**Visit note: feed-axis motor**

The customer is a specialist maker of machine-tool drives who sells through dealers. The dealers fit new feed axes and keep older lathes and machining centres running. He needs a flange-mounted AC servo motor that drives a feed screw without gearing.

- **Volume and cost:** 3,000 a year, at a works cost near €300.
- **Output:** 0.5 kW at 2,000 rpm, continuous, in air of 40 °C. 14 N m peak for acceleration.
- **Supply:** the existing amplifier gives 200 V three-phase, 3 A continuous and 18 A peak. It wants an over-temperature contact. No holding brake.
- **Shaft load:** 390 N radial, 31 mm in front of the flange face, together with 490 N thrust toward the motor. Bearings must last 15,000 h at full speed.
- **Machine face:** 130 mm square flange, pilot 110 h7 and 3 high, four M8 socket screws on a 145 circle, put in from behind.
- **Shaft end:** 1:10 taper, 16 at its large end and 28 long, 5 mm key, M10 x 1.25 thread, tip 58 in front of the flange face.
- **Cables:** existing plugs come from above and fit box receptacles MS3102A22-23P (power) and MS3102A20-29P (signal).
- **Feedback:** the amplifier must know the rotor angle at power-up. It has cards for an encoder or for a 7 V, 4.5 kHz resolver. A dealer's fitter must be able to change the sensor and set its zero without opening the motor proper.
- **Room:** at most 275 mm behind the flange face and 115 mm above the axis, without plugs.
- **Mass:** at most 10 kg, since one fitter holds it at arm's length.
- **Environment:** coolant spray, IP65, with oil on the machine's side of the flange.

The maker has machining, grinding, winding and assembly in house, and the trade's usual suppliers: moulders, platers, press shops, foundries, forges, die casters, laser cutters and extruders.

**Design reasoning**

**What the brief comes down to**

0.5 kW at 2,000 rpm is 500 / 209 = 2.4 N m continuous. The peak is almost six times that. The side load hangs outside the front bearing, and the four M8 screws run past the body from behind. Those screws decide the layout.

**1. The stator stack is the housing**

The M8 heads are 13 wide on a 145 circle, so their inner edges lie 66 from the axis. On the diagonals the body can have a radius of 65 and no more.

- *Stack in an aluminium sleeve.* A 5 mm wall leaves laminations of radius 60. With slots to 55.5 the yoke is 4.5 thick and carries about 0.4 T x 80 / 4 / 4.5 = 1.8 T, which is saturated.
- *Bare stack between two brackets.* The yoke is 9.5 thick and carries 0.84 T. Heat reaches the air through one joint fewer, and the cost of a sleeve and its bore is saved.

The bare stack wins. Laminations and brackets share one outline: 130 across, a flat between two ribs on each side, and flutes at the corners for the screws. Eight steel bars are welded into grooves in the flats. Four M5 x 120 tie bolts clamp the bracket, stack and bracket together.

**2. Ferrite magnets, because of the cost**

Rare-earth magnets would allow a shorter rotor, but the brief leaves length to spare and little money. The rotor has four poles of ferrite arcs, 16 thick, on a steel core of 46. Over the magnets it measures 78. A 0.4 fibre band leaves an air gap of 0.6 in the 80 bore.

- **Torque:** 320 turns a phase x 0.08 m x 0.042 m x 0.4 T x 0.97 x 3/√2 gives about 0.9 N m per ampere. Rated torque takes just under 3 A. The peak takes an estimated 17.5 A hot. Both are within about 3% of the amplifier's limits, too close to count as met before a motor is measured.
- **Heat:** copper loses 3 x 2.9² x 3.1 ohm = 78 W. The estimate is 77 °C at the frame and 92 °C in the winding. A thermostat on the coil ends opens at 130 °C.
- **Cogging:** the magnets lie in two rows, 7.5 degrees apart, which is half a slot pitch.
- **Holding:** at 2,000 rpm an 80 g magnet pulls outward with about 100 N. The band then sees about 7 MPa, and aramid in epoxy bears well over 500.

Fingers on two stainless balance rings space the magnets. One 63 mm key clocks the core and both rings.

**3. The front bearing locates, the rear one floats**

The seal runs on 22, so the front bearing has the next bore up, 25: a 6205. The rear one is a 6204, and their centres are 116.5 apart. The load acts 46.5 in front of the first.

- Front: 390 x 163 / 116.5 = 546 N. Rear: 156 N.
- With the thrust, the front bearing's equivalent load is about 1.1 kN. (14 / 1.1)³ = 2,060 million turns, or 17,000 h.

Thrust toward the motor goes through a circlip into the inner ring, then from the outer ring into a screwed retainer. The rear ring slides against a wave washer in a 2 mm gap, so heat can lengthen the shaft freely.

The shaft is C45. The weakest section that carries the motor's torque is the key seat, where a circle of 9.8 remains: 16 x 14,000 / (π x 9.8³) = 76 MPa at peak torque. C45 yields in shear near 200. For reversing peaks, the whole 14.7 section sees 22 MPa, or about 45 with the seat's notch, against some 160 in fatigue. The side load adds 16 MPa of bending at the taper's foot.

**4. Aluminium brackets, because of the mass**

The two brackets weigh an estimated 1.7 kg. In iron they would add almost 3 kg and take the motor past 10 kg. Gravity die casting in A356 suits 3,000 a year and the thick bosses round the tapped holes. The castings carry 1.5 of stock on machined faces and 0.75 degrees of outside draft.

**5. The sensor is a separate unit**

- *Encoder or resolver:* encoder electronics would sit on a frame at 77 °C. A resolver is iron and copper and gives the angle at power-up. The resolver is chosen, wound for the amplifier's 7 V, 4.5 kHz card.
- *On the motor shaft or on its own:* a resolver on the shaft's tail is shorter, but changing it opens the motor. The rear bracket ends 150 behind the flange face, which leaves 125. A unit of 98 over its cover screws fits.

The resolver runs on its own shaft in two 6800 bearings. A double disc coupling takes up the motor shaft's float and offset. Two 12 mm windows, closed by rubber plugs, reach the coupling's set screws. The foot has slots that let the unit turn through 20 degrees for trimming. Flats and keys bring the zero close before trimming.

**6. Leads and sealing**

The power receptacle stands on a hollow boss 81 above the axis. Its solder cups then sit at 72, clear of the bracket's inner room, and its shell ends at 104. Phase and thermostat leads run round the rear bearing hub, through a clip and up the boss. The earth lead goes from a lug in the rear bracket to its own pin. Six resolver leads plug into a small board, and seven go on to the signal receptacle, the seventh for the screen.

Sealing is by a lip seal in front, flat gaskets squeezed from 1 to 0.8 under the receptacles, an O-ring at the sensor unit, foam under the end cover and liquid sealant on the stack's faces.

**Making**

- Laminations: 252,000 a year, which pays for a progressive die.
- End plates: laser-cut from plate. Joint face and spigot are turned after welding, so the stator's length doesn't depend on the sheets.
- Shaft, sensor shaft: turned, milled, ground. Core and balance rings: turned, with broached keyways.
- Sensor housing and end cover: pressure die-cast in A380. Slides form the housing's two rooms, which stay mostly as cast.
- Retainer, bearing washer, resolver clamp, nameplate: laser-cut.
- Slot liners and gaskets: die-cut. Seam bars and wedges: cut to length. Window plugs: moulded rubber. Terminal board: etched FR4.
- Bought: wire, magnets, bearings, seals, coupling, resolver, receptacles, screws.

**Assembly**

1. Stack, press and weld the laminations. Turn the joint faces.
2. Line the slots, draw in coils and wedges, lace, varnish.
3. Press rings and core on the shaft. Bond and band the magnets, magnetise, balance, and press on the rear bearing.
4. Set the stator on the rear bracket. Solder the leads while the bore is open, and clip their slack.
5. Fit front bearing and retainer in the front bracket. Press in the rotor and fit the circlip from the flange side.
6. Lower the wired stator over the rotor, tighten the tie bolts, press in the seal.
7. Mount the sensor unit, lock the coupling, hold the rotor with direct current, trim the zero.
8. Close windows and cover.

To change the sensor, a fitter loosens one set screw through its window and removes four foot screws. For a bearing change, the stator and rear bracket come off as one, because the leads have no plug between them. That saves a connector and costs handling.

**Check against the brief**

| Target | Verdict |
|---|---|
| 0.5 kW continuous at 40 °C | To be tested; estimate 92 °C in the winding |
| 14 N m peak | To be tested; estimated to hold to 1,300 rpm, falling to 9.5 N m at 2,000; the customer has yet to say up to what speed he needs it all |
| 200 V, 3 A and 18 A | To be tested; 2.9 and 17.5 A estimated, so little margin; if they come out higher, stack and magnets must be longer |
| 390 N and 490 N, 15,000 h | Met by calculation, 17,000 h at the front bearing; grease life to be tested |
| Flange, shaft end, receptacles | Met in size: 130 square, pilot 110 x 3, four 9 mm holes on 145; taper 16 x 28, 5 mm key, M10 x 1.25, tip at 58; both MS3102A types. The pilot's h7 (0 to -0.035) must still go on the drawing |
| Over-temperature contact | Met: normally closed, opens at 130 °C, on pins G and H; no brake, as asked |
| Sensor changed and zeroed from outside | Met: one set screw and four foot screws; the slots trim the 5 degrees that flats and keys leave |
| 275 behind the flange face | Met, 248 over the cover screws |
| 115 above the axis | Met, 104 |
| 10 kg | Met on estimate, 8 to 9 kg; to be weighed |
| IP65 | To be tested; window plugs, foam gasket and the bare stack's sheet edges are the doubtful places. Leaks call for O-rings at the first two and sealing resin on the stack |
| €300 | Not costed, which must be done before release; served by ferrite magnets, the stack as housing and one end plate for both ends |

At 18 A the corners of the magnets, an estimated thousandth of their volume, lose some magnetism, so the amplifier's current limit must be set. This stays open: ferrite resists least when cold, so the loss must be worked out for a cold start, and a magnet grade of higher coercivity chosen if it spreads.

design.py (build123d, millimetres) builds the pieces and their assembly, and ends with product, the parts list, where each made piece names the folder of its shop programs. Its other words: bodies: what moves as one, the first standing still; joins: how the copies of a body hold; joints: a tree, each at 0 in the pose drawn; cables: drawn only; order: each copy with the way it comes from, and how far; show: about six seconds of the product at work; stands: false if it is held, hung or bolted down; mounted: what a wall, door or bench holds; part_of: the larger machine; yearly: how many are made in a year; spec: the ratings, loads, sizes and flows of such a product; drives: what moves each axis; tools: tool points with their payload; tolerances: datums, sizes and fits that matter, by piece. Part 1 of 2:

FILE: design.py
"""Flange-mounted permanent-magnet AC servo motor: 0.5 kW at 2,000 rpm, 130 frame, taper shaft, resolver."""
from functools import cache
from math import ceil, cos, pi, radians, sin, sqrt, tan

from build123d import *


# The motor's own frame: z along the shaft from the flange face, y toward the receptacles, the nameplate on -x.
# ---- Outline shared by brackets, end plates and laminations
FRAME = 130
HALF = FRAME / 2
FLAT_W, RIB_R, FLUTE_R = 80, 6, 5       # width across the ribs of a side, their radius, radius beside a flute's floor
DRAFT, CORE_DRAFT, STOCK = 0.75, 2, 1.5  # gravity die castings: degrees outside and inside, machining stock
TIE_AT = (-57.5, 32.5)
TIE_HOLE, TIE_LEN = 5.5, 120
LEAD_IN = 0.5
QUARTERS = (0, 90, 180, 270)

# ---- Stations along the shaft
FRONT_LEN, PLATE_T, REAR_LEN, SENSOR_LEN = 41, 4.5, 58, 92
SHEET_T, SHEETS = 0.5, 84               # stacked to height under the press, within 0.25: a sheet is added or left out as the strip runs
STACK_LEN = SHEETS * SHEET_T
STATOR_LEN = STACK_LEN + 2 * PLATE_T    # over the joint faces, turned within 0.05 after welding
STACK_FRONT = -FRONT_LEN - PLATE_T
STACK_MID = STACK_FRONT - STACK_LEN / 2
STACK_BACK = STACK_FRONT - STACK_LEN
REAR_JOINT = -FRONT_LEN - STATOR_LEN
REAR_FACE = REAR_JOINT - REAR_LEN

# ---- Front bracket: flange 145 / 110 h7 for M8 socket screws
FLANGE_T, CORNER_D, FLANGE_BLEND, CORNER_ROUND = 12, 166, 3, 2
PILOT_D, PILOT_H = 110, 3
MOUNT_PCD, MOUNT_HOLE, SPOT_D, SPOT_DEPTH = 145, 9, 15.4, 1   # the spot face takes an ISO 7092 washer
FACE_RECESS_D, NOSE_D, FACE_RECESS_Z = 100, 52, -2
FRONT_FLOOR, FRONT_HUB_D, ROOM_D = -9, 76, 117
WEB_T, FRONT_WEB_H, REAR_WEB_H, CAST_R = 5, 4, 7, 3  # stiffening webs and cast fillets
SEAL = (22, 40, 7)                                   # DIN 3760 shaft seal
FRONT_BEARING, FRONT_SEAT, LIP_D = (25, 52, 15), -8, 37   # 6205
NIP = 0.3                                            # a clamped ring stands this proud of its seat
FRONT_BEARING_END = FRONT_SEAT - FRONT_BEARING[2]
FRONT_HUB_END = FRONT_BEARING_END + NIP
RETAINER_D, RETAINER_PCD, RETAINER_ID, RETAINER_T = 72, 63, 44, 5
RETAINER_HOLE, RETAINER_PLAY = 4.5, 0.4              # the retainer lies in a recess of the hub
TIE_TAP = 13

# ---- Stator
BORE_D, SLOTS, TOOTH_W = 80, 24, 3.2
SLOT_MOUTH, SLOT_TOP, SLOT_BOTTOM, TIP_R = 2.6, 41.3, 55.5, 0.3
SEAM_AT, SEAM_W, SEAM_LEN = 24.5, 8, 50
SEAM_DEPTH, SEAM_R, SEAM_PLAY = 3, 1.4, 0.05         # a bar lies under each weld seam
SPIGOT_D, SPIGOT_H, PLATE_ID, SPIGOT_PLAY = 120, 3.5, 115, 0.06
FILM_T, CUFF = 0.25, 3                               # slot liner, and how far it stands out of the stack
WEDGE_T, WEDGE_LEG, WEDGE_R = 0.5, 4, 0.5            # the cupped wedge's legs lie inside the liner's
HEAD_FROM, HEAD_TO, HEAD_R, HEAD_GAP = 7, 27, 9, 3   # coil ends: mm from the stack, corner, degrees between coils
BAND_T, BAND_R, LEG_T, LEG_W = 4.3, 1.2, 3.4, 7.2
SEPARATOR_T, SEPARATOR_FROM, SEPARATOR_TO = 0.3, 1, HEAD_TO + 3   # from over the cuffs to beyond the coil ends
LAYER = {"W": 41.5, "V": 46.1, "U": 50.7}            # inner radius of each phase's coil ends
PHASE_AT = {"U": 30, "V": 90, "W": 150}              # 120 electrical degrees apart on four poles
LEAD_AT, CORD_T, LOOPS = 16, 0.6, 12
THERMOSTAT, THERMOSTAT_AT, STAR, STAR_AT = (4, 14, 6), 255, (7, 12, 5), 225

# ---- Rear bracket (z from its rear face)
BOSS_W, BOSS_TOP, BOSS_LEN, BOSS_R = 43.5, 81, 41.5, 3
BOSS_KNEE, BOSS_FOOT, BOSS_BLEND = 72, 42, 5          # the boss spreads at its foot: from this height, degrees, blend radius
POWER_Z = 20
POWER_HOLE = 32
REAR_FLOOR, REAR_HUB_D, REAR_HUB_END = 9, 58, 26
REAR_BEARING, WAVE_GAP, SHAFT_HOLE = (20, 47, 14), 2, 20   # 6204
REGISTER_D, REGISTER_H, ORING_CORD, GLAND_W, GLAND_H = 80, 4, 2, 2.7, 1.5
FOOT_BOSS_D, FOOT_BOSS_H = 12, 18
EARTH_AT, EARTH_BOSS_D, EARTH_BOSS_H = (-20, 38), 12, 17
WIRE_CLIP_AT, WIRE_CLIP_PCD, CLIP_BOSS_W, CLIP_BOSS_H = 20, 69, 10, 16
LOOM_D, LOOM_REACH, STRAP_W, STRAP_T = 6, 9, 7, 0.8  # the stator's leads in their clip
NAMEPLATE, NAMEPLATE_Z = (47.5, 46, 0.5), 29.5

# ---- Shaft and rotor; the shaft end is a 1:10 taper of 16 with a DIN 6888 key
SHAFT_END, TAPER_FROM, TAPER_TO, TAPER_D, SHOULDER_TO = 58, 18, 46, 16, 15
TAPER_TIP = TAPER_D - (TAPER_TO - TAPER_FROM) / 10
TIP_THREAD, TIP_PITCH, RELIEF_D, RELIEF_W = 10, 1.25, 8.2, 2
NUT_FLATS, NUT_H, NUT_CROWN, TIP_WASHER = 17, 7, 1.2, (10.5, 22, 1.6)   # the thread passes the nut's lock with a hub on
KEY_W, KEY_H, KEY_D, KEY_DEPTH, KEY_Z, KEY_AT = 5, 6.5, 16, 4.9, 31, -45   # seat of row B, for a shallow keyway in the hub
CLIP_D, CLIP_T, CLIP_GROOVE, JOURNAL_END = 23.9, 1.2, 1.3, -4.8   # DIN 471 ring
COLLAR_D, CORE_SEAT, BACK_D, NECK_D = 31, 28, 25, 16
STUB_D, STUB_FROM, STUB_TO, STUB_FLAT = 8, -162, -170.5, 3.5
SHRINK, BEARING_FIT, KEY_FIT = 0.04, 0.005, 0.02                   # interference
JOURNAL_LIMITS = (0.002, 0.011)                                    # ISO 286 k5 on both main bearing journals
CORE_KEY_W, CORE_KEY_LEN, CORE_KEY_DEPTH = 6, 63, 3.5              # DIN 6885 A, in line with the stub's flat
KEYWAY_W, KEYWAY_TO = CORE_KEY_W + 0.04, CORE_SEAT / 2 + 2.8       # in core and rings
CORE_D, CORE_LEN, MAGNET_D, MAGNET_LEN, ROW_GAP = 46, 51, 78, 25, 0.3   # two rows, with end play between the rings
MAGNET_ARC, MAGNET_CROWN, MAGNET_BEVEL = 80, 52, 4                 # degrees in all and at full height; depth of the bevels
SKEW = 180 / SLOTS                                                 # half a slot pitch between the rows cancels the cogging
BOND, SLEEVE_T, RING_T = 0.05, 0.4, 3                              # the band leaves an air gap of 0.6
FINGER_W, FINGER_H, FINGER_FROM = 5, 2.5, 31                       # on the rings, between the magnets, with 0.2 of play a side

# ---- Feedback unit (z from its foot face)
FOOT_D, FOOT_T, FOOT_PCD = 116, 6.5, 106
ZERO_AT = 5                                          # the unit stands turned by so many degrees
FOOT_SLOT_W, FOOT_SWING = 5, 10                      # on slots, for trimming the resolver's zero
BARREL_D, BLOCK_W, BLOCK_TOP, SIGNAL_Z = 82, 38, 46, -67
PAD_Y, PAD_W, PAD_LEN, PAD_Z = 39, 25.4, 32, -24
WINDOWS = {90: -29, 180: -19}                        # direction: z, one over each hub of the coupling
PLUG_D, PLUG_H = 16, 1.8
WINDOW_D, PLUG_GRIP, SIGNAL_HOLE = 12, 0.3, 29
DIE_DRAFT, DIE_STOCK = 1.5, 0.5
FRONT_ROOM_D, BACK_ROOM_D, WALL_FROM, WALL_TO = 73.5, 75, -50.5, -54.5
HUB_D, HUB_FROM, HUB_LIP, HUB_HOLE = 26, -36, -37.5, 15
SMALL_BEARING, SMALL_GAP, SPACER_T, SPACER_ID = (10, 19, 5), 1, 1, 16    # 6800
RESOLVER_D, RESOLVER_LEN, RESOLVER_ROTOR_D, RESOLVER_BORE = 37, 16, 22, 8   # size 15
SEAT_D, LUG_PCD, LUG_D = 44, 47, 7.5
RESOLVER_END = WALL_TO - SPACER_T - RESOLVER_LEN
SEAT_END = RESOLVER_END + NIP
NOTCH_FOR_KEY, STATOR_KEY, ROTOR_FLAT_LEN = (5, 3), (4.8, 2), 8          # width and length; they clock the resolver
CLAMP_T, CLAMP_ID, CLAMP_D, CLAMP_EYE_D = 0.6, 39, 46, 7.5
TONGUE_W, TONGUE_TO, POST_H, POST_THREAD = 4, 16.5, 10, 6
COUPLING_D, COUPLING_LEN, COUPLING_Z = 30, 22, sum(WINDOWS.values()) / 2
COUPLING_HUB_D, COUPLING_HUB_LEN, COUPLING_PLATE_T = 18, 7, 1.5          # the plates are the hubs' flanges and the middle ring
DISC_ID, DISC_T, DISC_Z, DISC_RIVET_D, DISC_RIVET_PCD = 18, 0.15, 3, 4, 24   # the coupling's two discs, z from its middle
SET_SCREW_Z, SET_SCREW_LEN = 7.5, 5                                      # from the coupling's middle
SENSOR_FROM, SENSOR_COLLAR_D, SENSOR_THREAD, SENSOR_TO = -27.5, 12.5, 5, -80.5
SENSOR_FLAT_LEN = 8
ROTOR_WASHER = (5.3, 15, 2)                                              # DIN 7349, thick enough to bridge the rotor's bore
BOARD_W, BOARD_T, BOARD_R = 42, 1.6, 4
BOARD_Z = SEAT_END - CLAMP_T - POST_H
PLUG_Y, PLUG_DEPTH, PLUG_HIGH, PLUG_PITCH = 14.5, 9.6, 4.8, 2            # JST PH, side entry
COVER_D, COVER_T, COVER_GAP, COVER_PCD, NOTCH_W, NOTCH_T, NOTCH_FLOOR = 83, 2.5, 1, 70, 11, 1.3, 40
COVER_BOSS_D, STOP_D, FOAM_T = 9, 5.5, 1.5                               # the foam is squeezed by a third
GATE_FLAT = 0.5                                                          # on the cover's rim, where the gate is trimmed off

# ---- MIL-C-5015 box receptacles MS3102A22-23P (1 3/8-18 UNEF) and MS3102A20-29P (1 1/4-18 UNEF)
POWER = dict(flange=41.3, thick=3, holes=31.75, thread=34.9, rear=31, pin=2.4, tip=20.4, gasket=43.5)
SIGNAL = dict(flange=38.1, thick=2.5, holes=29.4, thread=31.75, rear=28, pin=1.6, tip=16.5, gasket=38.8)
BARREL_H, THREAD_PITCH, GASKET_T, GASKET_GAP = 19.5, 25.4 / 18, 1, 0.8   # the gaskets are squeezed by a fifth
INSERT_BACK, CUP_END = -7, -10
SPRING_WASHER = {3: (3.1, 6.2, 0.8), 4: (4.1, 7.6, 0.9), 5: (5.1, 9.2, 1.2)}   # DIN 127 B


def polar(r, angle):
    return r * cos(radians(angle)), r * sin(radians(angle))


def turned(point, angle):
    c, s = polar(1, angle)
    return point[0] * c - point[1] * s, point[0] * s + point[1] * c


def square(pitch):
    return [turned((pitch / 2, pitch / 2), a) for a in QUARTERS]


def diagonal(pcd):
    return [polar(pcd / 2, 45 + a) for a in QUARTERS]


def slope(length, angle):
    return length * tan(radians(angle))


TIE_HOLES = [turned(TIE_AT, a) for a in QUARTERS]
RETAINER_HOLES = [polar(RETAINER_PCD / 2, a) for a in QUARTERS]
WIRE_CLIP_HOLE = polar(WIRE_CLIP_PCD / 2, WIRE_CLIP_AT)
SLOT_ANGLES = [(k + 0.5) * 360 / SLOTS for k in range(SLOTS)]
POWER_PINS = [polar(8.8, 180 + k * 360 / 7) for k in range(7)] + [(0, 0)]
SIGNAL_PINS = [polar(9.6, k * 360 / 11) for k in range(11)] + [polar(4.8, k * 72) for k in range(5)] + [(0, 0)]


def half_section(points, rounds=None):
    """The (r, z) outline of a round feature, to be revolved; rounds: {corner: radius}."""
    with BuildSketch(Plane.XZ) as section:
        with BuildLine():
            Polyline(*points, close=True)
        make_face()
        for corner, radius in (rounds or {}).items():
            fillet(section.vertices().sort_by_distance((*points[corner], 0))[0], radius)
    return section.sketch


def ring_section(inner, outer, z0, z1, lead=0):
    """Section of a plain ring, with a lead-in on its four edges."""
    a, b = inner / 2, outer / 2
    if not lead:
        return half_section([(a, z0), (b, z0), (b, z1), (a, z1)])
    return half_section([(a + lead, z0), (b - lead, z0), (b, z0 + lead), (b, z1 - lead), (b - lead, z1), (a + lead, z1), (a, z1 - lead), (a, z0 + lead)])


def hole_section(d, depth, tap=0, tap_depth=0):
    """A blind drilled hole down from z = 0, tapped at its mouth."""
    mouth = [(tap / 2, 0), (tap / 2, -tap_depth), (d / 2, -tap_depth)] if tap else [(d / 2, 0)]
    return half_section([(0, 0), *mouth, (d / 2, -depth), (0, -depth - slope(d / 2, 20))])


TAP_DRILL, PITCH = {3: 2.5, 4: 3.3, 5: 4.2}, {3: 0.5, 4: 0.7, 5: 0.8}
TAP_DEPTH = {"tie": TIE_TAP, "retainer": 8.5, "foot": 10, "earth": 7.5, "clip": 6.5, "power": 7.5, "signal": 7.5, "cover": 7.5, "post": 6.5}


def drill_depth(size, use):
    return TAP_DEPTH[use] + 2 * PITCH[size]


@cache
def tapped_hole(size, use):
    with BuildPart() as hole:
        revolve(hole_section(TAP_DRILL[size], drill_depth(size, use), size, TAP_DEPTH[use]), Axis.Z)
    return hole.part


@cache
def frame_outline(grow=0.0):
    """A round yoke with a flat between two ribs on each side; the flutes between them clear the mounting screws."""
    with BuildSketch() as outline:
        Rectangle(FRAME + 2 * grow, FLAT_W + 2 * grow)
        Rectangle(FLAT_W + 2 * grow, FRAME + 2 * grow)
        Circle(HALF + grow - 0.01)
        fillet([v for v in outline.vertices() if Vector(v).length > HALF + 5], RIB_R + grow)
        fillet([v for v in outline.vertices() if Vector(v).length < HALF + 1], FLUTE_R - grow)
    return outline.sketch


# ======================================================================== brackets
def webs(floor, way, high):
    """Four stiffening webs on a bracket's floor; way: toward the stack."""
    foot, crest = WEB_T / 2 + 0.5, WEB_T / 2 - 0.5
    flank = [(foot + CAST_R, floor - way), (foot + CAST_R, floor), (foot, floor), (crest, floor + way * high)]
    section = half_section([*flank, *[(-u, z) for u, z in reversed(flank)]], dict.fromkeys((2, 3, 4, 5), CAST_R / 2))
    with BuildPart() as cross:
        for angle in (45, 135):
            extrude(Rot(0, 0, angle) * section, amount=HALF, both=True)
    return cross.part


@cache
def front_bracket_casting():
    """As it leaves the die, with stock on flange face, pilot, bores and joint face."""
    length, hub_end = FRONT_LEN + STOCK, FRONT_HUB_END - STOCK
    with BuildPart() as envelope:
        with BuildSketch(Plane.XY.offset(STOCK)):
            Rectangle(FRAME, FRAME)
            Circle(CORNER_D / 2, mode=Mode.INTERSECT)
            fillet(vertices(), CAST_R)
        extrude(amount=-length - STOCK, taper=DRAFT)
    deep = length + FRONT_FLOOR
    with BuildPart() as room:
        revolve(half_section([(ROOM_D / 2, -length), (ROOM_D / 2 - slope(deep, CORE_DRAFT), FRONT_FLOOR), (FRONT_HUB_D / 2 + slope(FRONT_FLOOR - hub_end, CORE_DRAFT), FRONT_FLOOR),
                              (FRONT_HUB_D / 2, hub_end), (0, hub_end), (0, -length)], {1: CAST_R, 2: CAST_R}), Axis.Z)
        add(webs(FRONT_FLOOR, -1, FRONT_WEB_H), mode=Mode.SUBTRACT)
    with BuildPart() as casting:
        extrude(Plane.XY.offset(STOCK) * frame_outline(0.02), amount=-length - STOCK, taper=DRAFT)
        revolve(half_section([(0, STOCK), (CORNER_D / 2 + 0.1, STOCK), (CORNER_D / 2 + 0.1, -FLANGE_T), (0, -FLANGE_T)], {2: CORNER_ROUND}), Axis.Z)
        fillet(casting.faces().filter_by(Plane.XY).filter_by_position(Axis.Z, -FLANGE_T - 0.1, -FLANGE_T + 0.1)[0].inner_wires()[0].edges(), FLANGE_BLEND)
        add(envelope.part, mode=Mode.INTERSECT)
        top, pilot, recess, nose = PILOT_H + STOCK, PILOT_D / 2 + STOCK, FACE_RECESS_D / 2, NOSE_D / 2
        revolve(half_section([(0, 0), (pilot + 3, 0), (pilot + 3, STOCK), (pilot + 0.2, STOCK), (pilot, top), (0, top)], {3: 1.5}), Axis.Z)
        revolve(half_section([(nose, top), (nose + 0.6, FACE_RECESS_Z), (recess - 0.6, FACE_RECESS_Z), (recess, top)], {1: 1, 2: CAST_R}), Axis.Z, mode=Mode.SUBTRACT)
        add(room.part, mode=Mode.SUBTRACT)
        seat, lip = FRONT_BEARING[1] / 2 - STOCK, LIP_D / 2 - STOCK
        revolve(half_section([(0, top), (lip + 0.3, top), (lip - 0.2, STOCK), (lip, FRONT_SEAT - STOCK), (seat - 0.6, FRONT_SEAT - STOCK), (seat, hub_end), (0, hub_end)], {4: 1}), Axis.Z, mode=Mode.SUBTRACT)
    return casting.part


def joint_recess(z, way):
    """Outline that faces a bracket at z and bores the seat for the end plate's spigot; way: toward the stack."""
    r, floor = SPIGOT_D / 2, z - way * (SPIGOT_H + 0.5)
    return half_section([(50, floor), (r, floor), (r, z - way * LEAD_IN), (r + LEAD_IN, z), (100, z), (100, z + way * 5), (50, z + way * 5)])


@cache
def make_front_bracket():
    seal, seat, lip, seal_floor = SEAL[1] / 2, FRONT_BEARING[1] / 2, LIP_D / 2, PILOT_H - SEAL[2]
    recess, rim = (RETAINER_D + RETAINER_PLAY) / 2, FRONT_HUB_END - STOCK
    with BuildPart() as bracket:
        add(front_bracket_casting())
        # flange face, pilot, seal seat, bearing seat and the retainer's recess
        revolve(half_section([(0, 10), (100, 10), (100, 0), (PILOT_D / 2, 0), (PILOT_D / 2, PILOT_H - LEAD_IN), (PILOT_D / 2 - LEAD_IN, PILOT_H), (seal + LEAD_IN, PILOT_H),
                              (seal, PILOT_H - 1), (seal, seal_floor), (lip, seal_floor), (lip, FRONT_SEAT), (seat, FRONT_SEAT), (seat, FRONT_HUB_END + LEAD_IN),
                              (seat + LEAD_IN, FRONT_HUB_END), (recess, FRONT_HUB_END), (recess, rim + LEAD_IN), (recess + 2 * LEAD_IN, rim - LEAD_IN), (0, rim - LEAD_IN)]), Axis.Z, mode=Mode.SUBTRACT)
        revolve(joint_recess(-FRONT_LEN, -1), Axis.Z, mode=Mode.SUBTRACT)
        with Locations(Plane.XY.offset(SPOT_DEPTH - FLANGE_T)), Locations(*diagonal(MOUNT_PCD)):
            Cylinder(MOUNT_HOLE / 2, 2 * FLANGE_T + 2, mode=Mode.SUBTRACT)
            Cylinder(SPOT_D / 2, 5, align=(Align.CENTER, Align.CENTER, Align.MAX), mode=Mode.SUBTRACT)
        with Locations(*[Location((x, y, FRONT_HUB_END), (180, 0, 0)) for x, y in RETAINER_HOLES]):
            add(tapped_hole(4, "retainer"), mode=Mode.SUBTRACT)
        with Locations(*[Location((x, y, -FRONT_LEN), (180, 0, 0)) for x, y in TIE_HOLES]):
            add(tapped_hole(5, "tie"), mode=Mode.SUBTRACT)
    return bracket.part


def boss_plane(y, z):
    """The plane of a receptacle's seat."""
    return Plane((0, y, z), x_dir=(1, 0, 0), z_dir=(0, 1, 0))


@cache
def rear_bracket_casting(lead_way=True):
    """As it leaves the die; the lead way through the boss is formed by a side core."""
    length, hub_end, top = REAR_LEN + STOCK, REAR_HUB_END + STOCK, BOSS_TOP + STOCK
    with BuildPart() as boss:
        for y, grow in ((top + 1, 0), (BOSS_KNEE, 0.5), (HALF - 2, 0.5 + slope(BOSS_KNEE - HALF + 2, BOSS_FOOT))):
            with BuildSketch(boss_plane(y, 0)) as plan:
                side = BOSS_W / 2 + grow
                Polygon(*[(v, -u) for u, v in mirrored([(-5, -side), (BOSS_LEN + grow, slope(BOSS_LEN + grow + 5, DRAFT) - side)])], align=None)
                fillet(plan.vertices().group_by(Axis.Y)[0], BOSS_R + grow / 3)
        loft(ruled=True)
        split(bisect_by=Plane.XY.offset(-STOCK))
        split(bisect_by=Plane((0, top, 0), z_dir=(0, -1, -slope(1, DRAFT))))
    with BuildPart() as room:
        revolve(half_section([(ROOM_D / 2, length), (ROOM_D / 2 - slope(length - REAR_FLOOR, 1.5), REAR_FLOOR), (REAR_HUB_D / 2 + slope(hub_end - REAR_FLOOR, CORE_DRAFT), REAR_FLOOR),
                              (REAR_HUB_D / 2, hub_end), (0, hub_end), (0, length)], {1: CAST_R, 2: CAST_R}), Axis.Z)
        add(webs(REAR_FLOOR, 1, REAR_WEB_H), mode=Mode.SUBTRACT)
        with BuildSketch(Plane.XY.offset(REAR_FLOOR - 1)):
            with PolarLocations((FOOT_PCD + FOOT_BOSS_D) / 2, 4, 45):
                SlotCenterToCenter(FOOT_BOSS_D, FOOT_BOSS_D + 1)
        extrude(amount=FOOT_BOSS_H - REAR_FLOOR + 1, taper=1.5 * CORE_DRAFT, mode=Mode.SUBTRACT)
        with BuildSketch(Plane.XY.offset(REAR_FLOOR - 1)):
            with PolarLocations((WIRE_CLIP_PCD - CLIP_BOSS_W) / 2, 1, WIRE_CLIP_AT):
                SlotCenterToCenter(CLIP_BOSS_W, CLIP_BOSS_W + 1)
        extrude(amount=CLIP_BOSS_H - REAR_FLOOR + 1, taper=1.5 * CORE_DRAFT, mode=Mode.SUBTRACT)
        with Locations((*EARTH_AT, REAR_FLOOR - 1)):
            Cone(EARTH_BOSS_D / 2 + 0.6, EARTH_BOSS_D / 2, EARTH_BOSS_H + STOCK - REAR_FLOOR + 1, align=(Align.CENTER, Align.CENTER, Align.MIN), mode=Mode.SUBTRACT)
    with BuildPart() as casting:
        extrude(Plane.XY.offset(-STOCK) * frame_outline(), amount=length + STOCK, taper=DRAFT)
        add(boss.part)
        for y in (BOSS_KNEE, HALF - 0.3):
            fillet([e for e in casting.edges() if e.center().Z > 0 and abs(e.center().X) < 31 and e.center().Z < 55 and all(abs(v.Y - y) < 0.5 for v in e.vertices())], BOSS_BLEND)
        add(room.part, mode=Mode.SUBTRACT)
        seat, register = REAR_BEARING[1] / 2 - STOCK, REGISTER_D / 2 - STOCK
        revolve(half_section([(0, REAR_FLOOR + STOCK), (seat - 0.6, REAR_FLOOR + STOCK), (seat, hub_end), (0, hub_end)], {1: 1}), Axis.Z, mode=Mode.SUBTRACT)
        revolve(half_section([(0, -STOCK), (register, -STOCK), (register - 0.5, REGISTER_H - 1), (0, REGISTER_H - 1)], {2: 1}), Axis.Z, mode=Mode.SUBTRACT)
        if lead_way:
            add(lead_way_core(), mode=Mode.SUBTRACT)
    return casting.part


def lead_way_core(reach=5):
    with BuildPart() as core:
        with BuildSketch(boss_plane(50, POWER_Z)):
            Circle(POWER_HOLE / 2 - 3)
        extrude(amount=BOSS_TOP - 50 + reach, taper=-CORE_DRAFT)
    return core.part


@cache
def make_rear_bracket():
    seat, register, floor = REAR_BEARING[1] / 2, REGISTER_D / 2, REGISTER_H + 0.5
    with BuildPart() as bracket:
        add(rear_bracket_casting())
        # rear face with the feedback unit's register and O-ring gland, shaft hole and bearing seat
        revolve(half_section([(0, -5), (100, -5), (100, 0), (register + GLAND_W, 0), (register + GLAND_W, GLAND_H), (register + 0.3, GLAND_H), (register, GLAND_H + 0.3), (register, floor),
                              (SHAFT_HOLE / 2, floor), (SHAFT_HOLE / 2, REAR_FLOOR), (seat, REAR_FLOOR), (seat, REAR_HUB_END - 1), (seat + LEAD_IN, REAR_HUB_END),
                              (33, REAR_HUB_END), (33, REAR_HUB_END + 5), (0, REAR_HUB_END + 5)]), Axis.Z, mode=Mode.SUBTRACT)
        revolve(joint_recess(REAR_LEN, 1), Axis.Z, mode=Mode.SUBTRACT)
        with Locations(*TIE_HOLES):
            Cylinder(TIE_HOLE / 2, 3 * REAR_LEN, mode=Mode.SUBTRACT)
        with Locations(*[Location((x, y, 0), (180, 0, 0)) for x, y in diagonal(FOOT_PCD)]):
            add(tapped_hole(4, "foot"), mode=Mode.SUBTRACT)
        with Locations((*EARTH_AT, EARTH_BOSS_H)):
            Cylinder(EARTH_BOSS_D / 2 + 2, STOCK + 1, align=(Align.CENTER, Align.CENTER, Align.MIN), mode=Mode.SUBTRACT)
            add(tapped_hole(4, "earth"), mode=Mode.SUBTRACT)
        with Locations((*WIRE_CLIP_HOLE, CLIP_BOSS_H)):
            add(tapped_hole(3, "clip"), mode=Mode.SUBTRACT)
        with Locations(boss_plane(BOSS_TOP, POWER_Z)):
            Box(60, 60, 5, align=(Align.CENTER, Align.CENTER, Align.MIN), mode=Mode.SUBTRACT)
            Cylinder(POWER_HOLE / 2, 2 * (1 - INSERT_BACK), mode=Mode.SUBTRACT)
            with Locations(*square(POWER["holes"])):
                add(tapped_hole(3, "power"), mode=Mode.SUBTRACT)
    return bracket.part


def make_nameplate():
    with BuildPart() as plate:
        with BuildSketch():
            RectangleRounded(*NAMEPLATE[:2], 0.5)
        extrude(amount=NAMEPLATE[2])
    return plate.part


# ======================================================================== stator
SLOT_LEAN = pi / SLOTS   # the teeth are parallel, so a slot widens toward its round bottom
SLOT_R = SLOT_BOTTOM - (SLOT_BOTTOM + TOOTH_W / 2) / (1 + sin(SLOT_LEAN))


def slot_half(u, inset=0.0):
    """Half the width of a slot at u from the axis."""
    return u * tan(SLOT_LEAN) - (TOOTH_W / 2 + inset) / cos(SLOT_LEAN)


def mirrored(points):
    return [*points, *[(u, -v) for u, v in reversed(points)]]


def slot_room(inset, top):
    u = SLOT_BOTTOM - SLOT_R - (SLOT_R - inset) * sin(SLOT_LEAN)
    with BuildSketch() as room:
        with BuildLine():
            flanks = Polyline(*mirrored([(u, slot_half(u, inset)), (top, slot_half(top, inset))]))
            ThreePointArc(flanks @ 1, (SLOT_BOTTOM - inset, 0), flanks @ 0)
        make_face()
    return room.sketch


@cache
def slot_outline():
    with BuildSketch() as slot:
        add(slot_room(0, SLOT_TOP))
        with Locations((SLOT_TOP, 0)):
            Rectangle(5, SLOT_MOUTH)
        fillet([v for v in slot.vertices() if abs(v.X - SLOT_TOP) < 0.01], TIP_R)
    return slot.sketch


SEAMS = [Rot(0, 0, a) * Pos(HALF, side * SEAM_AT) for a in QUARTERS for side in (1, -1)]


@cache
def stack_outline():
    """The frame's outline with eight grooves for the seam bars."""
    with BuildSketch() as outline:
        add(frame_outline())
        with Locations(*SEAMS):
            RectangleRounded(2 * SEAM_DEPTH, SEAM_W + 2 * SEAM_PLAY, 1, mode=Mode.SUBTRACT)
    return outline.sketch


def make_lamination():
    with BuildPart() as sheet:
        with BuildSketch():
            add(stack_outline())
            Circle(BORE_D / 2, mode=Mode.SUBTRACT)
            with PolarLocations(0, SLOTS, SLOT_ANGLES[0]):
                add(slot_outline(), mode=Mode.SUBTRACT)
            with Locations(*TIE_HOLES):
                Circle(TIE_HOLE / 2, mode=Mode.SUBTRACT)
        extrude(amount=SHEET_T)
    return sheet.part


PLATE_HOLES = TIE_HOLES + [(x, -y) for x, y in TIE_HOLES]   # both hands, so that one plate serves either end


def make_end_plate():
    r, top = (SPIGOT_D - SPIGOT_PLAY) / 2, PLATE_T + SPIGOT_H
    with BuildPart() as plate:
        extrude(stack_outline(), amount=PLATE_T)
        revolve(half_section([(0, PLATE_T), (r, PLATE_T), (r, top - LEAD_IN), (r - LEAD_IN, top), (0, top)]), Axis.Z)
        Cylinder(PLATE_ID / 2, 3 * top, mode=Mode.SUBTRACT)
        with Locations(*PLATE_HOLES):
            Cylinder(TIE_HOLE / 2, 3 * top, mode=Mode.SUBTRACT)
    return plate.part


def make_seam_bar():
    """Round-edged flat bar; its edges and the groove form the vees for the weld."""
    with BuildPart() as bar:
        with BuildSketch():
            RectangleRounded(SEAM_DEPTH, SEAM_W, SEAM_R)
        extrude(amount=SEAM_LEN / 2, both=True)
    return bar.part


LINER_TOP, WEDGE_END, INSULATION_LEN = SLOT_TOP + TIP_R, SLOT_TOP + WEDGE_LEG, STACK_LEN + 2 * CUFF


def make_slot_liner():
    """Its legs run up under the tooth tips."""
    with BuildPart() as liner:
        extrude(slot_room(0, LINER_TOP), amount=INSULATION_LEN / 2, both=True)
        extrude(slot_room(FILM_T, SLOT_TOP), amount=INSULATION_LEN, both=True, mode=Mode.SUBTRACT)
    return liner.part


def wedge_room(inset):
    """The top of a lined slot, as far as the wedge's legs reach."""
    with BuildSketch() as room:
        Polygon(*mirrored([(u, -slot_half(u, FILM_T + inset)) for u in (SLOT_TOP + inset, WEDGE_END)]), align=None)
        fillet(room.vertices().group_by(Axis.X)[0], WEDGE_R + WEDGE_T - inset)
    return room.sketch


def make_slot_wedge():
    """A channel that caps the coil; its back lies on the tooth tips, and its legs lap the liner by over 3 mm."""
    with BuildPart() as wedge:
        with BuildSketch():
            add(wedge_room(0))
            add(wedge_room(WEDGE_T), mode=Mode.SUBTRACT)
        extrude(amount=INSULATION_LEN / 2, both=True)
    return wedge.part


COIL_SIDES, LEG_FROM, LEG_TO = (SLOT_ANGLES[0], SLOT_ANGLES[5]), CUFF + 0.3, HEAD_FROM - 0.9


def coil_leg(phase, start, grow=0.0):
    """A coil side from its slot to its phase's layer; z = 0 is the end of the stack, and grow makes it larger all round."""
    inset = FILM_T - grow
    with BuildSketch() as root:
        Polygon(*mirrored([(u, -slot_half(u, inset)) for u in (SLOT_TOP + inset, SLOT_BOTTOM - inset)]), align=None)
        fillet(root.vertices().group_by(Axis.X)[-1], SLOT_R - inset - TIP_R)
        fillet(root.vertices().group_by(Axis.X)[0], TIP_R + grow / 4)
    with BuildSketch() as formed:
        with Locations((LAYER[phase] + BAND_T / 2, 0)):
            RectangleRounded(LEG_T + 2 * grow, LEG_W + 2 * grow, BAND_R + grow)
    with BuildPart() as leg:
        loft([Pos(0, 0, z) * section.face() for z, section in ((start, root), (LEG_FROM + grow, root), (LEG_TO + grow, formed), (HEAD_FROM, formed))], ruled=True)
    return leg.part


def make_winding(phase):
    """One phase: four coils in series, each of 80 turns of 0.9 wire across five teeth."""
    # A coil is one solid
    r0, r1, end = LAYER[phase], LAYER[phase] + BAND_T, STACK_LEN / 2
    with BuildPart() as side:
        with BuildSketch():
            add(wedge_room(WEDGE_T))
            add(slot_room(FILM_T, WEDGE_END))
        extrude(amount=end + CUFF + 0.1)
        with Locations((0, 0, end)):
            add(coil_leg(phase, CUFF + 0.1))
    with BuildPart() as head:
        revolve(Rot(0, 0, HEAD_GAP / 2) * ring_section(2 * r0, 2 * r1, end + HEAD_FROM, end + HEAD_TO), Axis.Z, 90 - HEAD_GAP)
        fillet(head.edges().group_by(Axis.Z)[-1].filter_by(GeomType.LINE), HEAD_R)
        fillet(head.edges().group_by(Axis.Z)[-1].filter_by(GeomType.CIRCLE), BAND_R)
    with BuildPart() as coil:
        add(head.part)
        with Locations(*[Rot(0, 0, a) for a in COIL_SIDES]):
            add(side.part)
        mirror(about=Plane.XY)
    with BuildPart() as winding:
        with PolarLocations(0, 4):
            add(coil.part)
        for angle in QUARTERS[1:]:   # the wire crosses over from coil to coil
            revolve(Rot(0, 0, angle - HEAD_GAP) * ring_section(2 * r0 + 3, 2 * r1 - 3, -end - HEAD_FROM - 4, -end - HEAD_FROM - 2), Axis.Z, 2 * HEAD_GAP)
    return winding.part


def make_separator(phase):
    """Glass cloth on the outer or the inner phase: it stands between its coil ends and V's, folds under them, and wraps each leg down over the cuff."""
    r0, r1 = LAYER[phase], LAYER[phase] + BAND_T
    wall = (r0 - SEPARATOR_T, r0) if r0 > LAYER["V"] else (r1, r1 + SEPARATOR_T)
    legs = [Rot(0, 0, quarter + a) for quarter in QUARTERS for a in COIL_SIDES]
    with BuildPart() as cloth:
        revolve(ring_section(2 * wall[0], 2 * wall[1], HEAD_FROM - SEPARATOR_T, SEPARATOR_TO), Axis.Z)
        revolve(ring_section(2 * r0, 2 * r1, HEAD_FROM - SEPARATOR_T, HEAD_FROM), Axis.Z)
        with Locations(*legs):
            add(coil_leg(phase, SEPARATOR_FROM, FILM_T + SEPARATOR_T))
            add(coil_leg(phase, SEPARATOR_FROM, FILM_T), mode=Mode.SUBTRACT)
    return cloth.part


def make_lacing():
    """Its loops also tie down the leads, which lie on the coil ends between the separators."""
    r0, r1, under, middle = LAYER["W"] - 0.01, LAYER["U"] + BAND_T, HEAD_FROM - SEPARATOR_T, (HEAD_FROM + HEAD_TO) / 2
    bundle = half_section([(r0, under), (r1, under), (r1, SEPARATOR_TO), (r0, SEPARATOR_TO)], {2: 2 * BAND_R, 3: 2 * BAND_R})
    with BuildPart() as loop:
        extrude(offset(bundle, CORD_T, mode=Mode.PRIVATE), amount=1, both=True)
        extrude(bundle, amount=1, both=True, mode=Mode.SUBTRACT)
    with BuildPart() as lacing:
        revolve(ring_section(2 * r1, 2 * r1 + CORD_T, middle - 1, middle + 1), Axis.Z)
        with PolarLocations(0, LOOPS):
            add(loop.part)
    return lacing.part


def make_capsule(size):
    """A sleeved thermostat or splice that lies on the coil ends."""
    with BuildPart() as capsule:
        Box(*size, align=(Align.CENTER, Align.CENTER, Align.MIN))
        fillet(capsule.edges().filter_by(Axis.Y), 1)
    return capsule.part


# ======================================================================== rotor
ROTOR_FRONT, ROTOR_BACK = STACK_MID + CORE_LEN / 2 + RING_T, STACK_MID - CORE_LEN / 2 - RING_T
REAR_SEAT = REAR_FACE + REAR_FLOOR + WAVE_GAP + REAR_BEARING[2]
KEY_CENTRE = TAPER_D / 2 - (KEY_Z - TAPER_FROM) / 20 - KEY_DEPTH + KEY_D / 2
FLAT_AT = 180 + ZERO_AT - KEY_AT   # from the key; it lies under the coupling's set screw
CORE_KEY_SEAT = Plane((*polar(CORE_SEAT / 2 - CORE_KEY_DEPTH, FLAT_AT), STACK_MID), x_dir=(0, 0, 1), z_dir=(*polar(1, FLAT_AT), 0))
FINGER_ANGLES = [45 + SKEW / 2 + a for a in QUARTERS]   # from the keyway


def shaft_front(grind=0.0):
    """(r, z) from the threaded tip to the collar; grind: stock a side on the ground faces."""
    tip, seal, journal = TIP_THREAD / 2, SEAL[0] / 2 + grind, (FRONT_BEARING[0] + BEARING_FIT) / 2 + grind
    return [(tip - 1, SHAFT_END), (tip, SHAFT_END - 1), (tip, TAPER_TO), (TAPER_TIP / 2 + grind, TAPER_TO), (TAPER_D / 2 + grind, TAPER_FROM), (TAPER_D / 2 + grind, SHOULDER_TO + 1),
            (TAPER_D / 2 + 1, SHOULDER_TO), (seal - 0.8 - grind, SHOULDER_TO), (seal, SHOULDER_TO - 1.6 - 2 * grind), (seal, JOURNAL_END), (journal - LEAD_IN - grind, JOURNAL_END), (journal, JOURNAL_END - LEAD_IN - grind),
            (journal, FRONT_BEARING_END), (COLLAR_D / 2 - LEAD_IN, FRONT_BEARING_END), (COLLAR_D / 2, FRONT_BEARING_END - LEAD_IN), (COLLAR_D / 2, ROTOR_FRONT)]


def shaft_back(grind=0.0):
    """(r, z) from the sensor stub to the collar."""
    stub, neck, journal, seat = (STUB_D - 0.02) / 2, NECK_D / 2, (REAR_BEARING[0] + BEARING_FIT) / 2 + grind, (CORE_SEAT + SHRINK) / 2 + grind
    journal_end = REAR_SEAT - REAR_BEARING[2] - 1
    return [(stub - LEAD_IN, STUB_TO), (stub, STUB_TO + LEAD_IN), (stub, STUB_FROM), (neck - LEAD_IN, STUB_FROM), (neck, STUB_FROM + LEAD_IN), (neck, journal_end),
            (journal - LEAD_IN - grind, journal_end), (journal, journal_end + 1 + 2 * grind), (journal, REAR_SEAT), (BACK_D / 2 - LEAD_IN, REAR_SEAT), (BACK_D / 2, REAR_SEAT + LEAD_IN), (BACK_D / 2, ROTOR_BACK - 2),
            (seat - LEAD_IN - grind, ROTOR_BACK - 2), (seat, ROTOR_BACK - 1 + 2 * grind), (seat, ROTOR_FRONT)]


def make_shaft():
    with BuildPart() as shaft:
        revolve(half_section([(0, SHAFT_END), *shaft_front(), *reversed(shaft_back()), (0, STUB_TO)]), Axis.Z)
        revolve(ring_section(RELIEF_D, TIP_THREAD + 1, TAPER_TO, TAPER_TO + RELIEF_W), Axis.Z, mode=Mode.SUBTRACT)
        revolve(ring_section(CLIP_D, COLLAR_D, FRONT_SEAT, FRONT_SEAT + CLIP_GROOVE), Axis.Z, mode=Mode.SUBTRACT)
        with Locations((KEY_CENTRE, 0, KEY_Z)):
            Cylinder(KEY_D / 2, KEY_W - KEY_FIT, rotation=(90, 0, 0), mode=Mode.SUBTRACT)
        with Locations(Rot(0, 0, FLAT_AT) * Pos(STUB_FLAT, 0, STUB_TO)):
            Box(2, STUB_D, 2 * (STUB_FROM - STUB_TO - 2), align=(Align.MIN, Align.CENTER, Align.CENTER), mode=Mode.SUBTRACT)
        with BuildSketch(CORE_KEY_SEAT):
            SlotOverall(CORE_KEY_LEN - KEY_FIT, CORE_KEY_W - KEY_FIT)
        extrude(amount=CORE_KEY_W, mode=Mode.SUBTRACT)
    return shaft.part


def make_ring(inner, outer, length, lead=0):
    with BuildPart() as ring:
        revolve(ring_section(inner, outer, 0, length, lead), Axis.Z)
    return ring.part


def keyway():
    with BuildSketch() as way:
        Rectangle(KEYWAY_TO, KEYWAY_W, align=(Align.MIN, Align.CENTER))
    return way.sketch


def make_rotor_core():
    with BuildPart() as core:
        revolve(ring_section(CORE_SEAT, CORE_D, 0, CORE_LEN, LEAD_IN), Axis.Z)
        extrude(keyway(), amount=CORE_LEN, mode=Mode.SUBTRACT)
    return core.part


def make_balance_ring():
    """Four fingers space one row of magnets. They stand half the skew off the keyway's diagonals, so the ring that is turned over sets its row the other way."""
    a, b, c, top = CORE_SEAT / 2, MAGNET_D / 2, LEAD_IN, RING_T + FINGER_H
    with BuildSketch(Plane.XY.offset(RING_T)) as gaps:
        Circle(MAGNET_D)
        with PolarLocations(b, 4, FINGER_ANGLES[0]):
            Rectangle(b, FINGER_W, mode=Mode.SUBTRACT)
    with BuildPart() as ring:
        revolve(half_section([(a + c, 0), (b - c, 0), (b, c), (b, top - c), (b - c, top), (FINGER_FROM, top), (FINGER_FROM, RING_T), (a + c, RING_T), (a, RING_T - c), (a, c)]), Axis.Z)
        extrude(gaps.sketch, amount=FINGER_H, mode=Mode.SUBTRACT)
        extrude(keyway(), amount=RING_T, mode=Mode.SUBTRACT)
    return ring.part


def make_core_key():
    with BuildPart() as key:
        with BuildSketch():
            SlotOverall(CORE_KEY_LEN, CORE_KEY_W)
        extrude(amount=CORE_KEY_W)
    return key.part


def make_magnet():
    """The bevels thin the pole's flanks, against cogging."""
    inner, outer = CORE_D / 2 + BOND, MAGNET_D / 2
    with BuildPart() as magnet:
        with BuildSketch():
            with BuildLine():
                CenterArc((0, 0), inner, -MAGNET_ARC / 2, MAGNET_ARC)
                CenterArc((0, 0), outer, -MAGNET_CROWN / 2, MAGNET_CROWN)
                for side in (0.5, -0.5):
                    Polyline(polar(inner, side * MAGNET_ARC), polar(outer - MAGNET_BEVEL, side * MAGNET_ARC), polar(outer, side * MAGNET_CROWN))
            make_face()
        extrude(amount=MAGNET_LEN)
    return magnet.part


def make_bearing_retainer():
    with BuildPart() as retainer:
        with BuildSketch():
            Circle(RETAINER_D / 2)
            Circle(RETAINER_ID / 2, mode=Mode.SUBTRACT)
            with Locations(*RETAINER_HOLES):
                Circle(RETAINER_HOLE / 2, mode=Mode.SUBTRACT)
        extrude(amount=RETAINER_T)
    return retainer.part


def make_key():
    with BuildPart() as key:
        with BuildSketch(Plane.XZ):
            Circle(KEY_D / 2)
            with Locations((KEY_H - KEY_D / 2, 0)):
                Rectangle(KEY_D, KEY_D, align=(Align.MIN, Align.CENTER), mode=Mode.SUBTRACT)
        extrude(amount=KEY_W / 2, both=True)
    return key.part


# ======================================================================== feedback unit
def window_plane(angle, z):
    return Plane((*polar(PAD_Y, angle), z), x_dir=(0, 0, 1), z_dir=(*polar(1, angle), 0))


@cache
def coupling_room():
    """What the front slide of the housing's die forms: the room round the bearing hub."""
    top = REGISTER_H + DIE_STOCK
    with BuildPart() as room:
        revolve(half_section([(0, top), (FRONT_ROOM_D / 2, top), (FRONT_ROOM_D / 2 - slope(top - WALL_FROM, DIE_DRAFT), WALL_FROM), (HUB_D / 2 + slope(HUB_FROM - WALL_FROM, 2 * DIE_DRAFT), WALL_FROM),
                              (HUB_D / 2, HUB_FROM), (0, HUB_FROM)], {2: 1.5, 3: 1.5}), Axis.Z)
    return room.part


@cache
def resolver_room():
    """What the rear slide forms: the room round the resolver's seat, and the cored bores."""
    end, rim = -SENSOR_LEN - DIE_STOCK, SEAT_END - DIE_STOCK
    seat, bearing, lip = RESOLVER_D / 2 - DIE_STOCK, SMALL_BEARING[1] / 2 - DIE_STOCK, HUB_HOLE / 2 - DIE_STOCK
    lean = slope(WALL_TO - rim, 2 * DIE_DRAFT)
    with BuildPart() as room:
        revolve(half_section([(0, end), (BACK_ROOM_D / 2, end), (BACK_ROOM_D / 2 - slope(WALL_TO - end, DIE_DRAFT), WALL_TO), (SEAT_D / 2 + lean, WALL_TO), (SEAT_D / 2, rim), (seat + 0.2, rim),
                              (seat - 0.5, WALL_TO - DIE_STOCK), (bearing + 0.2, WALL_TO - DIE_STOCK), (bearing - 0.5, HUB_LIP - DIE_STOCK), (lip, HUB_LIP - DIE_STOCK), (lip - 0.2, HUB_FROM), (0, HUB_FROM)],
                             {2: 1.5, 3: 1.5, 6: 0.8}), Axis.Z)
        with Locations(Plane.XY.offset(WALL_TO)):
            with Locations(*diagonal(LUG_PCD)):
                Cone(LUG_D / 2, LUG_D / 2 + lean, WALL_TO - rim, align=(Align.CENTER, Align.CENTER, Align.MAX), mode=Mode.SUBTRACT)
            with Locations(*diagonal(COVER_PCD)):
                Cone(COVER_BOSS_D / 2 - 0.5, COVER_BOSS_D / 2 + 0.5, WALL_TO - end, align=(Align.CENTER, Align.CENTER, Align.MAX), mode=Mode.SUBTRACT)
    return room.part


@cache
def feedback_housing_outside():
    """The outside as die-cast; the die parts at y = 0, so the stock on the back of the foot leans to both sides."""
    thin, thick = -FOOT_T - 0.2, -FOOT_T - 0.2 - slope(FOOT_D / 2, 0.7)
    with BuildPart() as outside:
        revolve(ring_section(0, FOOT_D + 2 * DIE_STOCK, thick - 1, DIE_STOCK), Axis.Z)
        with BuildSketch(Plane.YZ):
            Polygon((-FOOT_D / 2 - 1, 1), (-FOOT_D / 2 - 1, thin), (0, thick), (FOOT_D / 2 + 1, thin), (FOOT_D / 2 + 1, 1), align=None)
        extrude(amount=FOOT_D, both=True, mode=Mode.INTERSECT)
        revolve(ring_section(0, BARREL_D, -SENSOR_LEN - DIE_STOCK, 0), Axis.Z)
        revolve(half_section([(0, 0), (REGISTER_D / 2 + DIE_STOCK + 0.2, 0), (REGISTER_D / 2 + DIE_STOCK, REGISTER_H + DIE_STOCK), (0, REGISTER_H + DIE_STOCK)]), Axis.Z)
        with BuildSketch(boss_plane(BLOCK_TOP + DIE_STOCK, SIGNAL_Z)):
            RectangleRounded(BLOCK_W, BLOCK_W, 1.5)
        extrude(amount=-15, taper=-DIE_DRAFT)
    return outside.part

def signal_way_core(reach=2):
    with BuildPart() as core:
        with BuildSketch(boss_plane(30, SIGNAL_Z)):
            Circle(SIGNAL_HOLE / 2 - 0.25)
        extrude(amount=BLOCK_TOP - 30 + reach, taper=-2 * DIE_DRAFT)
    return core.part


def make_feedback_housing():
    spigot, seat, bearing, lip = (REGISTER_D - SPIGOT_PLAY) / 2, RESOLVER_D / 2, SMALL_BEARING[1] / 2, HUB_HOLE / 2
    with BuildPart() as housing:
        add(feedback_housing_outside())
        for room in (coupling_room(), resolver_room(), signal_way_core()):
            add(room, mode=Mode.SUBTRACT)
        # foot face and spigot; back of the foot; end face; resolver and bearing seats
        revolve(half_section([(30, 10), (70, 10), (70, -10), (FOOT_D / 2, -10), (FOOT_D / 2, -0.3), (FOOT_D / 2 - 0.3, 0), (spigot, 0), (spigot, REGISTER_H - LEAD_IN), (spigot - LEAD_IN, REGISTER_H), (30, REGISTER_H)]), Axis.Z, mode=Mode.SUBTRACT)
        revolve(ring_section(BARREL_D, FOOT_D + 10, -FOOT_T - 3, -FOOT_T), Axis.Z, mode=Mode.SUBTRACT)
        revolve(ring_section(0, FOOT_D, -SENSOR_LEN - 3, -SENSOR_LEN), Axis.Z, mode=Mode.SUBTRACT)
        revolve(half_section([(0, SEAT_END - 3), (29, SEAT_END - 3), (29, SEAT_END), (seat + 0.3, SEAT_END), (seat, SEAT_END + 0.3), (seat, WALL_TO), (bearing + 0.3, WALL_TO), (bearing, WALL_TO + 0.3),
                              (bearing, HUB_LIP), (lip, HUB_LIP), (lip, HUB_FROM + 1), (0, HUB_FROM + 1)]), Axis.Z, mode=Mode.SUBTRACT)
        with Locations((seat, 0, SEAT_END)):
            Box(SEAT_D - RESOLVER_D + 4, NOTCH_FOR_KEY[0], NOTCH_FOR_KEY[1], align=(Align.CENTER, Align.CENTER, Align.MIN), mode=Mode.SUBTRACT)
        with BuildSketch(), PolarLocations(0, 4, 45):
            SlotArc(Edge.make_circle(FOOT_PCD / 2, start_angle=-FOOT_SWING, end_angle=FOOT_SWING), FOOT_SLOT_W)
        extrude(amount=-FOOT_T, mode=Mode.SUBTRACT)
        for pcd, z, use in ((COVER_PCD, -SENSOR_LEN, "cover"), (LUG_PCD, SEAT_END, "post")):
            with Locations(*[Location((x, y, z), (180, 0, 0)) for x, y in diagonal(pcd)]):
                add(tapped_hole(3, use), mode=Mode.SUBTRACT)
        with Locations(boss_plane(BLOCK_TOP, SIGNAL_Z)):
            Box(50, 50, 3, align=(Align.CENTER, Align.CENTER, Align.MIN), mode=Mode.SUBTRACT)
            with Locations(*square(SIGNAL["holes"])):
                add(tapped_hole(3, "signal"), mode=Mode.SUBTRACT)
        for angle, z in WINDOWS.items():
            with BuildSketch(window_plane(angle, PAD_Z)):
                SlotOverall(PAD_LEN, PAD_W)
            extrude(amount=3, mode=Mode.SUBTRACT)
            with Locations(window_plane(angle, z)):
                Cylinder(WINDOW_D / 2, 12, mode=Mode.SUBTRACT)
    return housing.part


def make_end_cover():
    """z = 0 is the gasket face; the screw heads sit in four notches of the rim, and draw four stops down on the housing."""
    with BuildPart() as notch:
        with BuildSketch(Plane.XY.offset(NOTCH_T)):
            SlotCenterToCenter(NOTCH_W, NOTCH_W)
        extrude(amount=COVER_T, taper=-10)
        fillet(notch.edges().group_by(Axis.Z)[0], 0.8)
    with BuildPart() as cover:
        revolve(half_section([(0, 0), (COVER_D / 2, 0), (COVER_D / 2 - 0.12, COVER_T), (0, COVER_T)], {2: 0.8}), Axis.Z)
        split(bisect_by=Plane((COVER_D / 2 - GATE_FLAT, 0, 0), z_dir=(-1, 0, -slope(1, DIE_DRAFT))))
        with PolarLocations(COVER_PCD / 2 + NOTCH_W / 2, 4, 45):
            add(notch.part, mode=Mode.SUBTRACT)
        with BuildSketch(), PolarLocations(NOTCH_FLOOR + NOTCH_W / 2, 4, 45):
            RectangleRounded(NOTCH_W, NOTCH_W - 2, 0.8)
        extrude(amount=COVER_T, taper=-10, mode=Mode.SUBTRACT)
        with Locations(*diagonal(COVER_PCD)):
            Cone(STOP_D / 2 - 0.1, STOP_D / 2, COVER_GAP, align=(Align.CENTER, Align.CENTER, Align.MAX))
            Cylinder(3.3 / 2, 2 * COVER_T, mode=Mode.SUBTRACT)
    return cover.part


def make_cover_gasket():
    with BuildPart() as gasket:
        with BuildSketch():
            Circle(BARREL_D / 2)
            Circle(BACK_ROOM_D / 2 - 1, mode=Mode.SUBTRACT)
            with Locations(*diagonal(COVER_PCD)):
                Circle(STOP_D / 2 + 3.1)
                Circle(STOP_D / 2, mode=Mode.SUBTRACT)
        extrude(amount=FOAM_T)
    return gasket.part


def make_window_plug():
    """z = 0 lies on the pad; the hollow shank is squeezed in its window, and the bead springs out behind the wall."""
    r, wall = WINDOW_D / 2 + PLUG_GRIP, PAD_Y - FRONT_ROOM_D / 2 + 1.5
    with BuildPart() as plug:
        revolve(half_section([(0, PLUG_H), (PLUG_D / 2, PLUG_H), (PLUG_D / 2, 0), (r, 0), (r, -wall), (r + 0.4, -wall - 0.4), (r - 0.5, -wall - 2), (r - 1.8, -wall - 2), (r - 2, 0), (0, 0)], {1: 1.3}), Axis.Z)
    return plug.part


ROTOR_SEAT, SENSOR_RELIEF_D = WALL_TO - SPACER_T - 1, SENSOR_THREAD - 1.3
SMALL_SEATS = (HUB_LIP - SMALL_GAP - SMALL_BEARING[2], WALL_TO)   # rear faces of the two bearings
SENSOR_FLATS = ((SENSOR_FROM - SENSOR_FLAT_LEN, SENSOR_FROM), (RESOLVER_END, RESOLVER_END + ROTOR_FLAT_LEN + 1))


def sensor_shaft_front(grind=0.0):
    stub, journal, collar = (STUB_D - 0.02) / 2, (SMALL_BEARING[0] + BEARING_FIT) / 2 + grind, SENSOR_COLLAR_D / 2
    return [(stub - 0.3, SENSOR_FROM), (stub, SENSOR_FROM - 0.3), (stub, HUB_LIP), (journal - 0.3, HUB_LIP), (journal, HUB_LIP - 0.5), (journal, SMALL_SEATS[0]), (collar, SMALL_SEATS[0])]


def sensor_shaft_back(grind=0.0):
    tip, seat, journal, collar = SENSOR_THREAD / 2, (RESOLVER_BORE - 0.03) / 2, (SMALL_BEARING[0] + BEARING_FIT) / 2 + grind, SENSOR_COLLAR_D / 2
    return [(tip - 0.6, SENSOR_TO), (tip, SENSOR_TO + 0.6), (tip, RESOLVER_END + 1), (seat - 0.3, RESOLVER_END + 1), (seat, RESOLVER_END + 1.3), (seat, ROTOR_SEAT), (journal - 0.3, ROTOR_SEAT),
            (journal, ROTOR_SEAT + 0.5), (journal, WALL_TO + SMALL_BEARING[2]), (collar, WALL_TO + SMALL_BEARING[2])]


def make_sensor_shaft():
    """Two flats in line: one for the coupling's screw, by which the shaft is also held while its nut is tightened, and one that clocks the resolver's rotor."""
    with BuildPart() as shaft:
        revolve(half_section([(0, SENSOR_FROM), *sensor_shaft_front(), *reversed(sensor_shaft_back()), (0, SENSOR_TO)]), Axis.Z)
        revolve(ring_section(SENSOR_RELIEF_D, SENSOR_THREAD + 1, RESOLVER_END - 1, RESOLVER_END + 1), Axis.Z, mode=Mode.SUBTRACT)
        for start, end in SENSOR_FLATS:
            with Locations((0, STUB_FLAT, start)):
                Box(STUB_D, 1, end - start, align=(Align.CENTER, Align.MIN, Align.MIN), mode=Mode.SUBTRACT)
    return shaft.part


def make_bearing_washer():
    return make_ring(SPACER_ID, RESOLVER_D - 0.4, SPACER_T)


def make_resolver_clamp():
    """A spring ring that runs clear of the stator. Its eyes are drawn down solid, and a tongue midway between each two bears on the stator:
    the nip bends four spans of 27 mm, to 140 N in all and about 500 MPa."""
    with BuildPart() as clamp:
        with BuildSketch() as outline:
            Circle(CLAMP_D / 2)
            Circle(CLAMP_ID / 2, mode=Mode.SUBTRACT)
            with Locations(*diagonal(LUG_PCD)):
                Circle(CLAMP_EYE_D / 2)
            with PolarLocations(TONGUE_TO, 4):
                Rectangle(TONGUE_W, TONGUE_W, align=(Align.MIN, Align.CENTER))
            fillet([v for v in outline.vertices() if min(abs(v.X), abs(v.Y)) > 1], 1)
            with Locations(*diagonal(LUG_PCD)):
                Circle(3.4 / 2, mode=Mode.SUBTRACT)
        extrude(amount=CLAMP_T)
    return clamp.part


def make_terminal_board():
    with BuildPart() as board:
        with BuildSketch():
            RectangleRounded(BOARD_W, BOARD_W, BOARD_R)
            with Locations(*diagonal(LUG_PCD)):
                Circle(3.2 / 2, mode=Mode.SUBTRACT)
        extrude(amount=BOARD_T)
    return board.part


def make_receptacle_gasket(shell):
    with BuildPart() as gasket:
        with BuildSketch() as outline:
            Rectangle(shell["gasket"], shell["gasket"])
            chamfer(outline.vertices(), (shell["gasket"] - shell["holes"]) / 4)
            Circle(shell["rear"] / 2 + 0.25, mode=Mode.SUBTRACT)
            with Locations(*square(shell["holes"])):
                Circle(3.2 / 2, mode=Mode.SUBTRACT)
        extrude(amount=GASKET_T)
    return gasket.part


def make_power_gasket():
    return make_receptacle_gasket(POWER)


def make_signal_gasket():
    return make_receptacle_gasket(SIGNAL)


# ======================================================================== bought parts
def make_receptacle(shell, pins):
    """Shell and insert; z = 0 is the underside of the flange."""
    # The coupling thread is drawn as rings
    r, t, rear = shell["thread"] / 2, shell["thick"], shell["rear"] / 2
    top, root, bore = t + BARREL_H, r - 0.85, r - 2
    crests = [t + 2.6 + k * THREAD_PITCH for k in range(11)]
    thread = [p for z in crests for p in ((root, z - 0.6), (r, z - 0.1), (r, z + 0.1), (root, z + 0.6))]
    with BuildPart() as receptacle:
        with BuildSketch():
            RectangleRounded(shell["flange"], shell["flange"], 4)
            with Locations(*square(shell["holes"])):
                Circle(3.2 / 2, mode=Mode.SUBTRACT)
        extrude(amount=t)
        revolve(half_section([(0, INSERT_BACK), (rear, INSERT_BACK), (rear, t), (root, t), *thread, (root, top - 0.3), (root - 0.3, top), (bore, top), (bore, t + 3), (0, t + 3)]), Axis.Z)
        with Locations((0, bore, t + 3)):   # polarising key
            Box(2.2, 2.4, BARREL_H - 5, align=(Align.CENTER, Align.CENTER, Align.MIN))
        with Locations(*pins):
            Cylinder(shell["pin"] / 2, 40, mode=Mode.SUBTRACT)
    return receptacle.part


def make_contact(shell):
    r = shell["pin"] / 2
    with BuildPart() as pin:
        revolve(half_section([(0, CUP_END), (r + 0.4, CUP_END), (r + 0.4, INSERT_BACK), (r, INSERT_BACK), (r, shell["tip"]), (0, shell["tip"])], {4: 0.9 * r}), Axis.Z)
    return pin.part


def raceway(size):
    """Radius of the inner ring's shoulder; radius of the balls' path and of a ball."""
    d, outer, _ = size
    shoulder, ball = (d + 0.32 * (outer - d)) / 2, 0.14 * (outer - d)
    return shoulder, shoulder + 0.75 * ball, ball


def make_inner_ring(size):
    (d, _, width), (shoulder, path, ball) = size, raceway(size)
    with BuildPart() as ring:
        revolve(ring_section(d, 2 * shoulder, 0, width), Axis.Z)
        with Locations((0, 0, width / 2)):
            Torus(path, ball + 0.02, mode=Mode.SUBTRACT)
    return ring.part


def make_outer_ring(size):
    # Ring, shields and balls are one body, which runs in the inner ring's raceway
    (_, outer, width), (shoulder, path, ball) = size, raceway(size)
    r = shoulder + 0.27
    with BuildPart() as ring:
        revolve(half_section([(r, 0), (outer / 2 - 0.3, 0), (outer / 2, 0.3), (outer / 2, width - 0.3), (outer / 2 - 0.3, width), (r, width)]), Axis.Z)
        with Locations((0, 0, width / 2)):
            Torus(path, ball)
    return ring.part
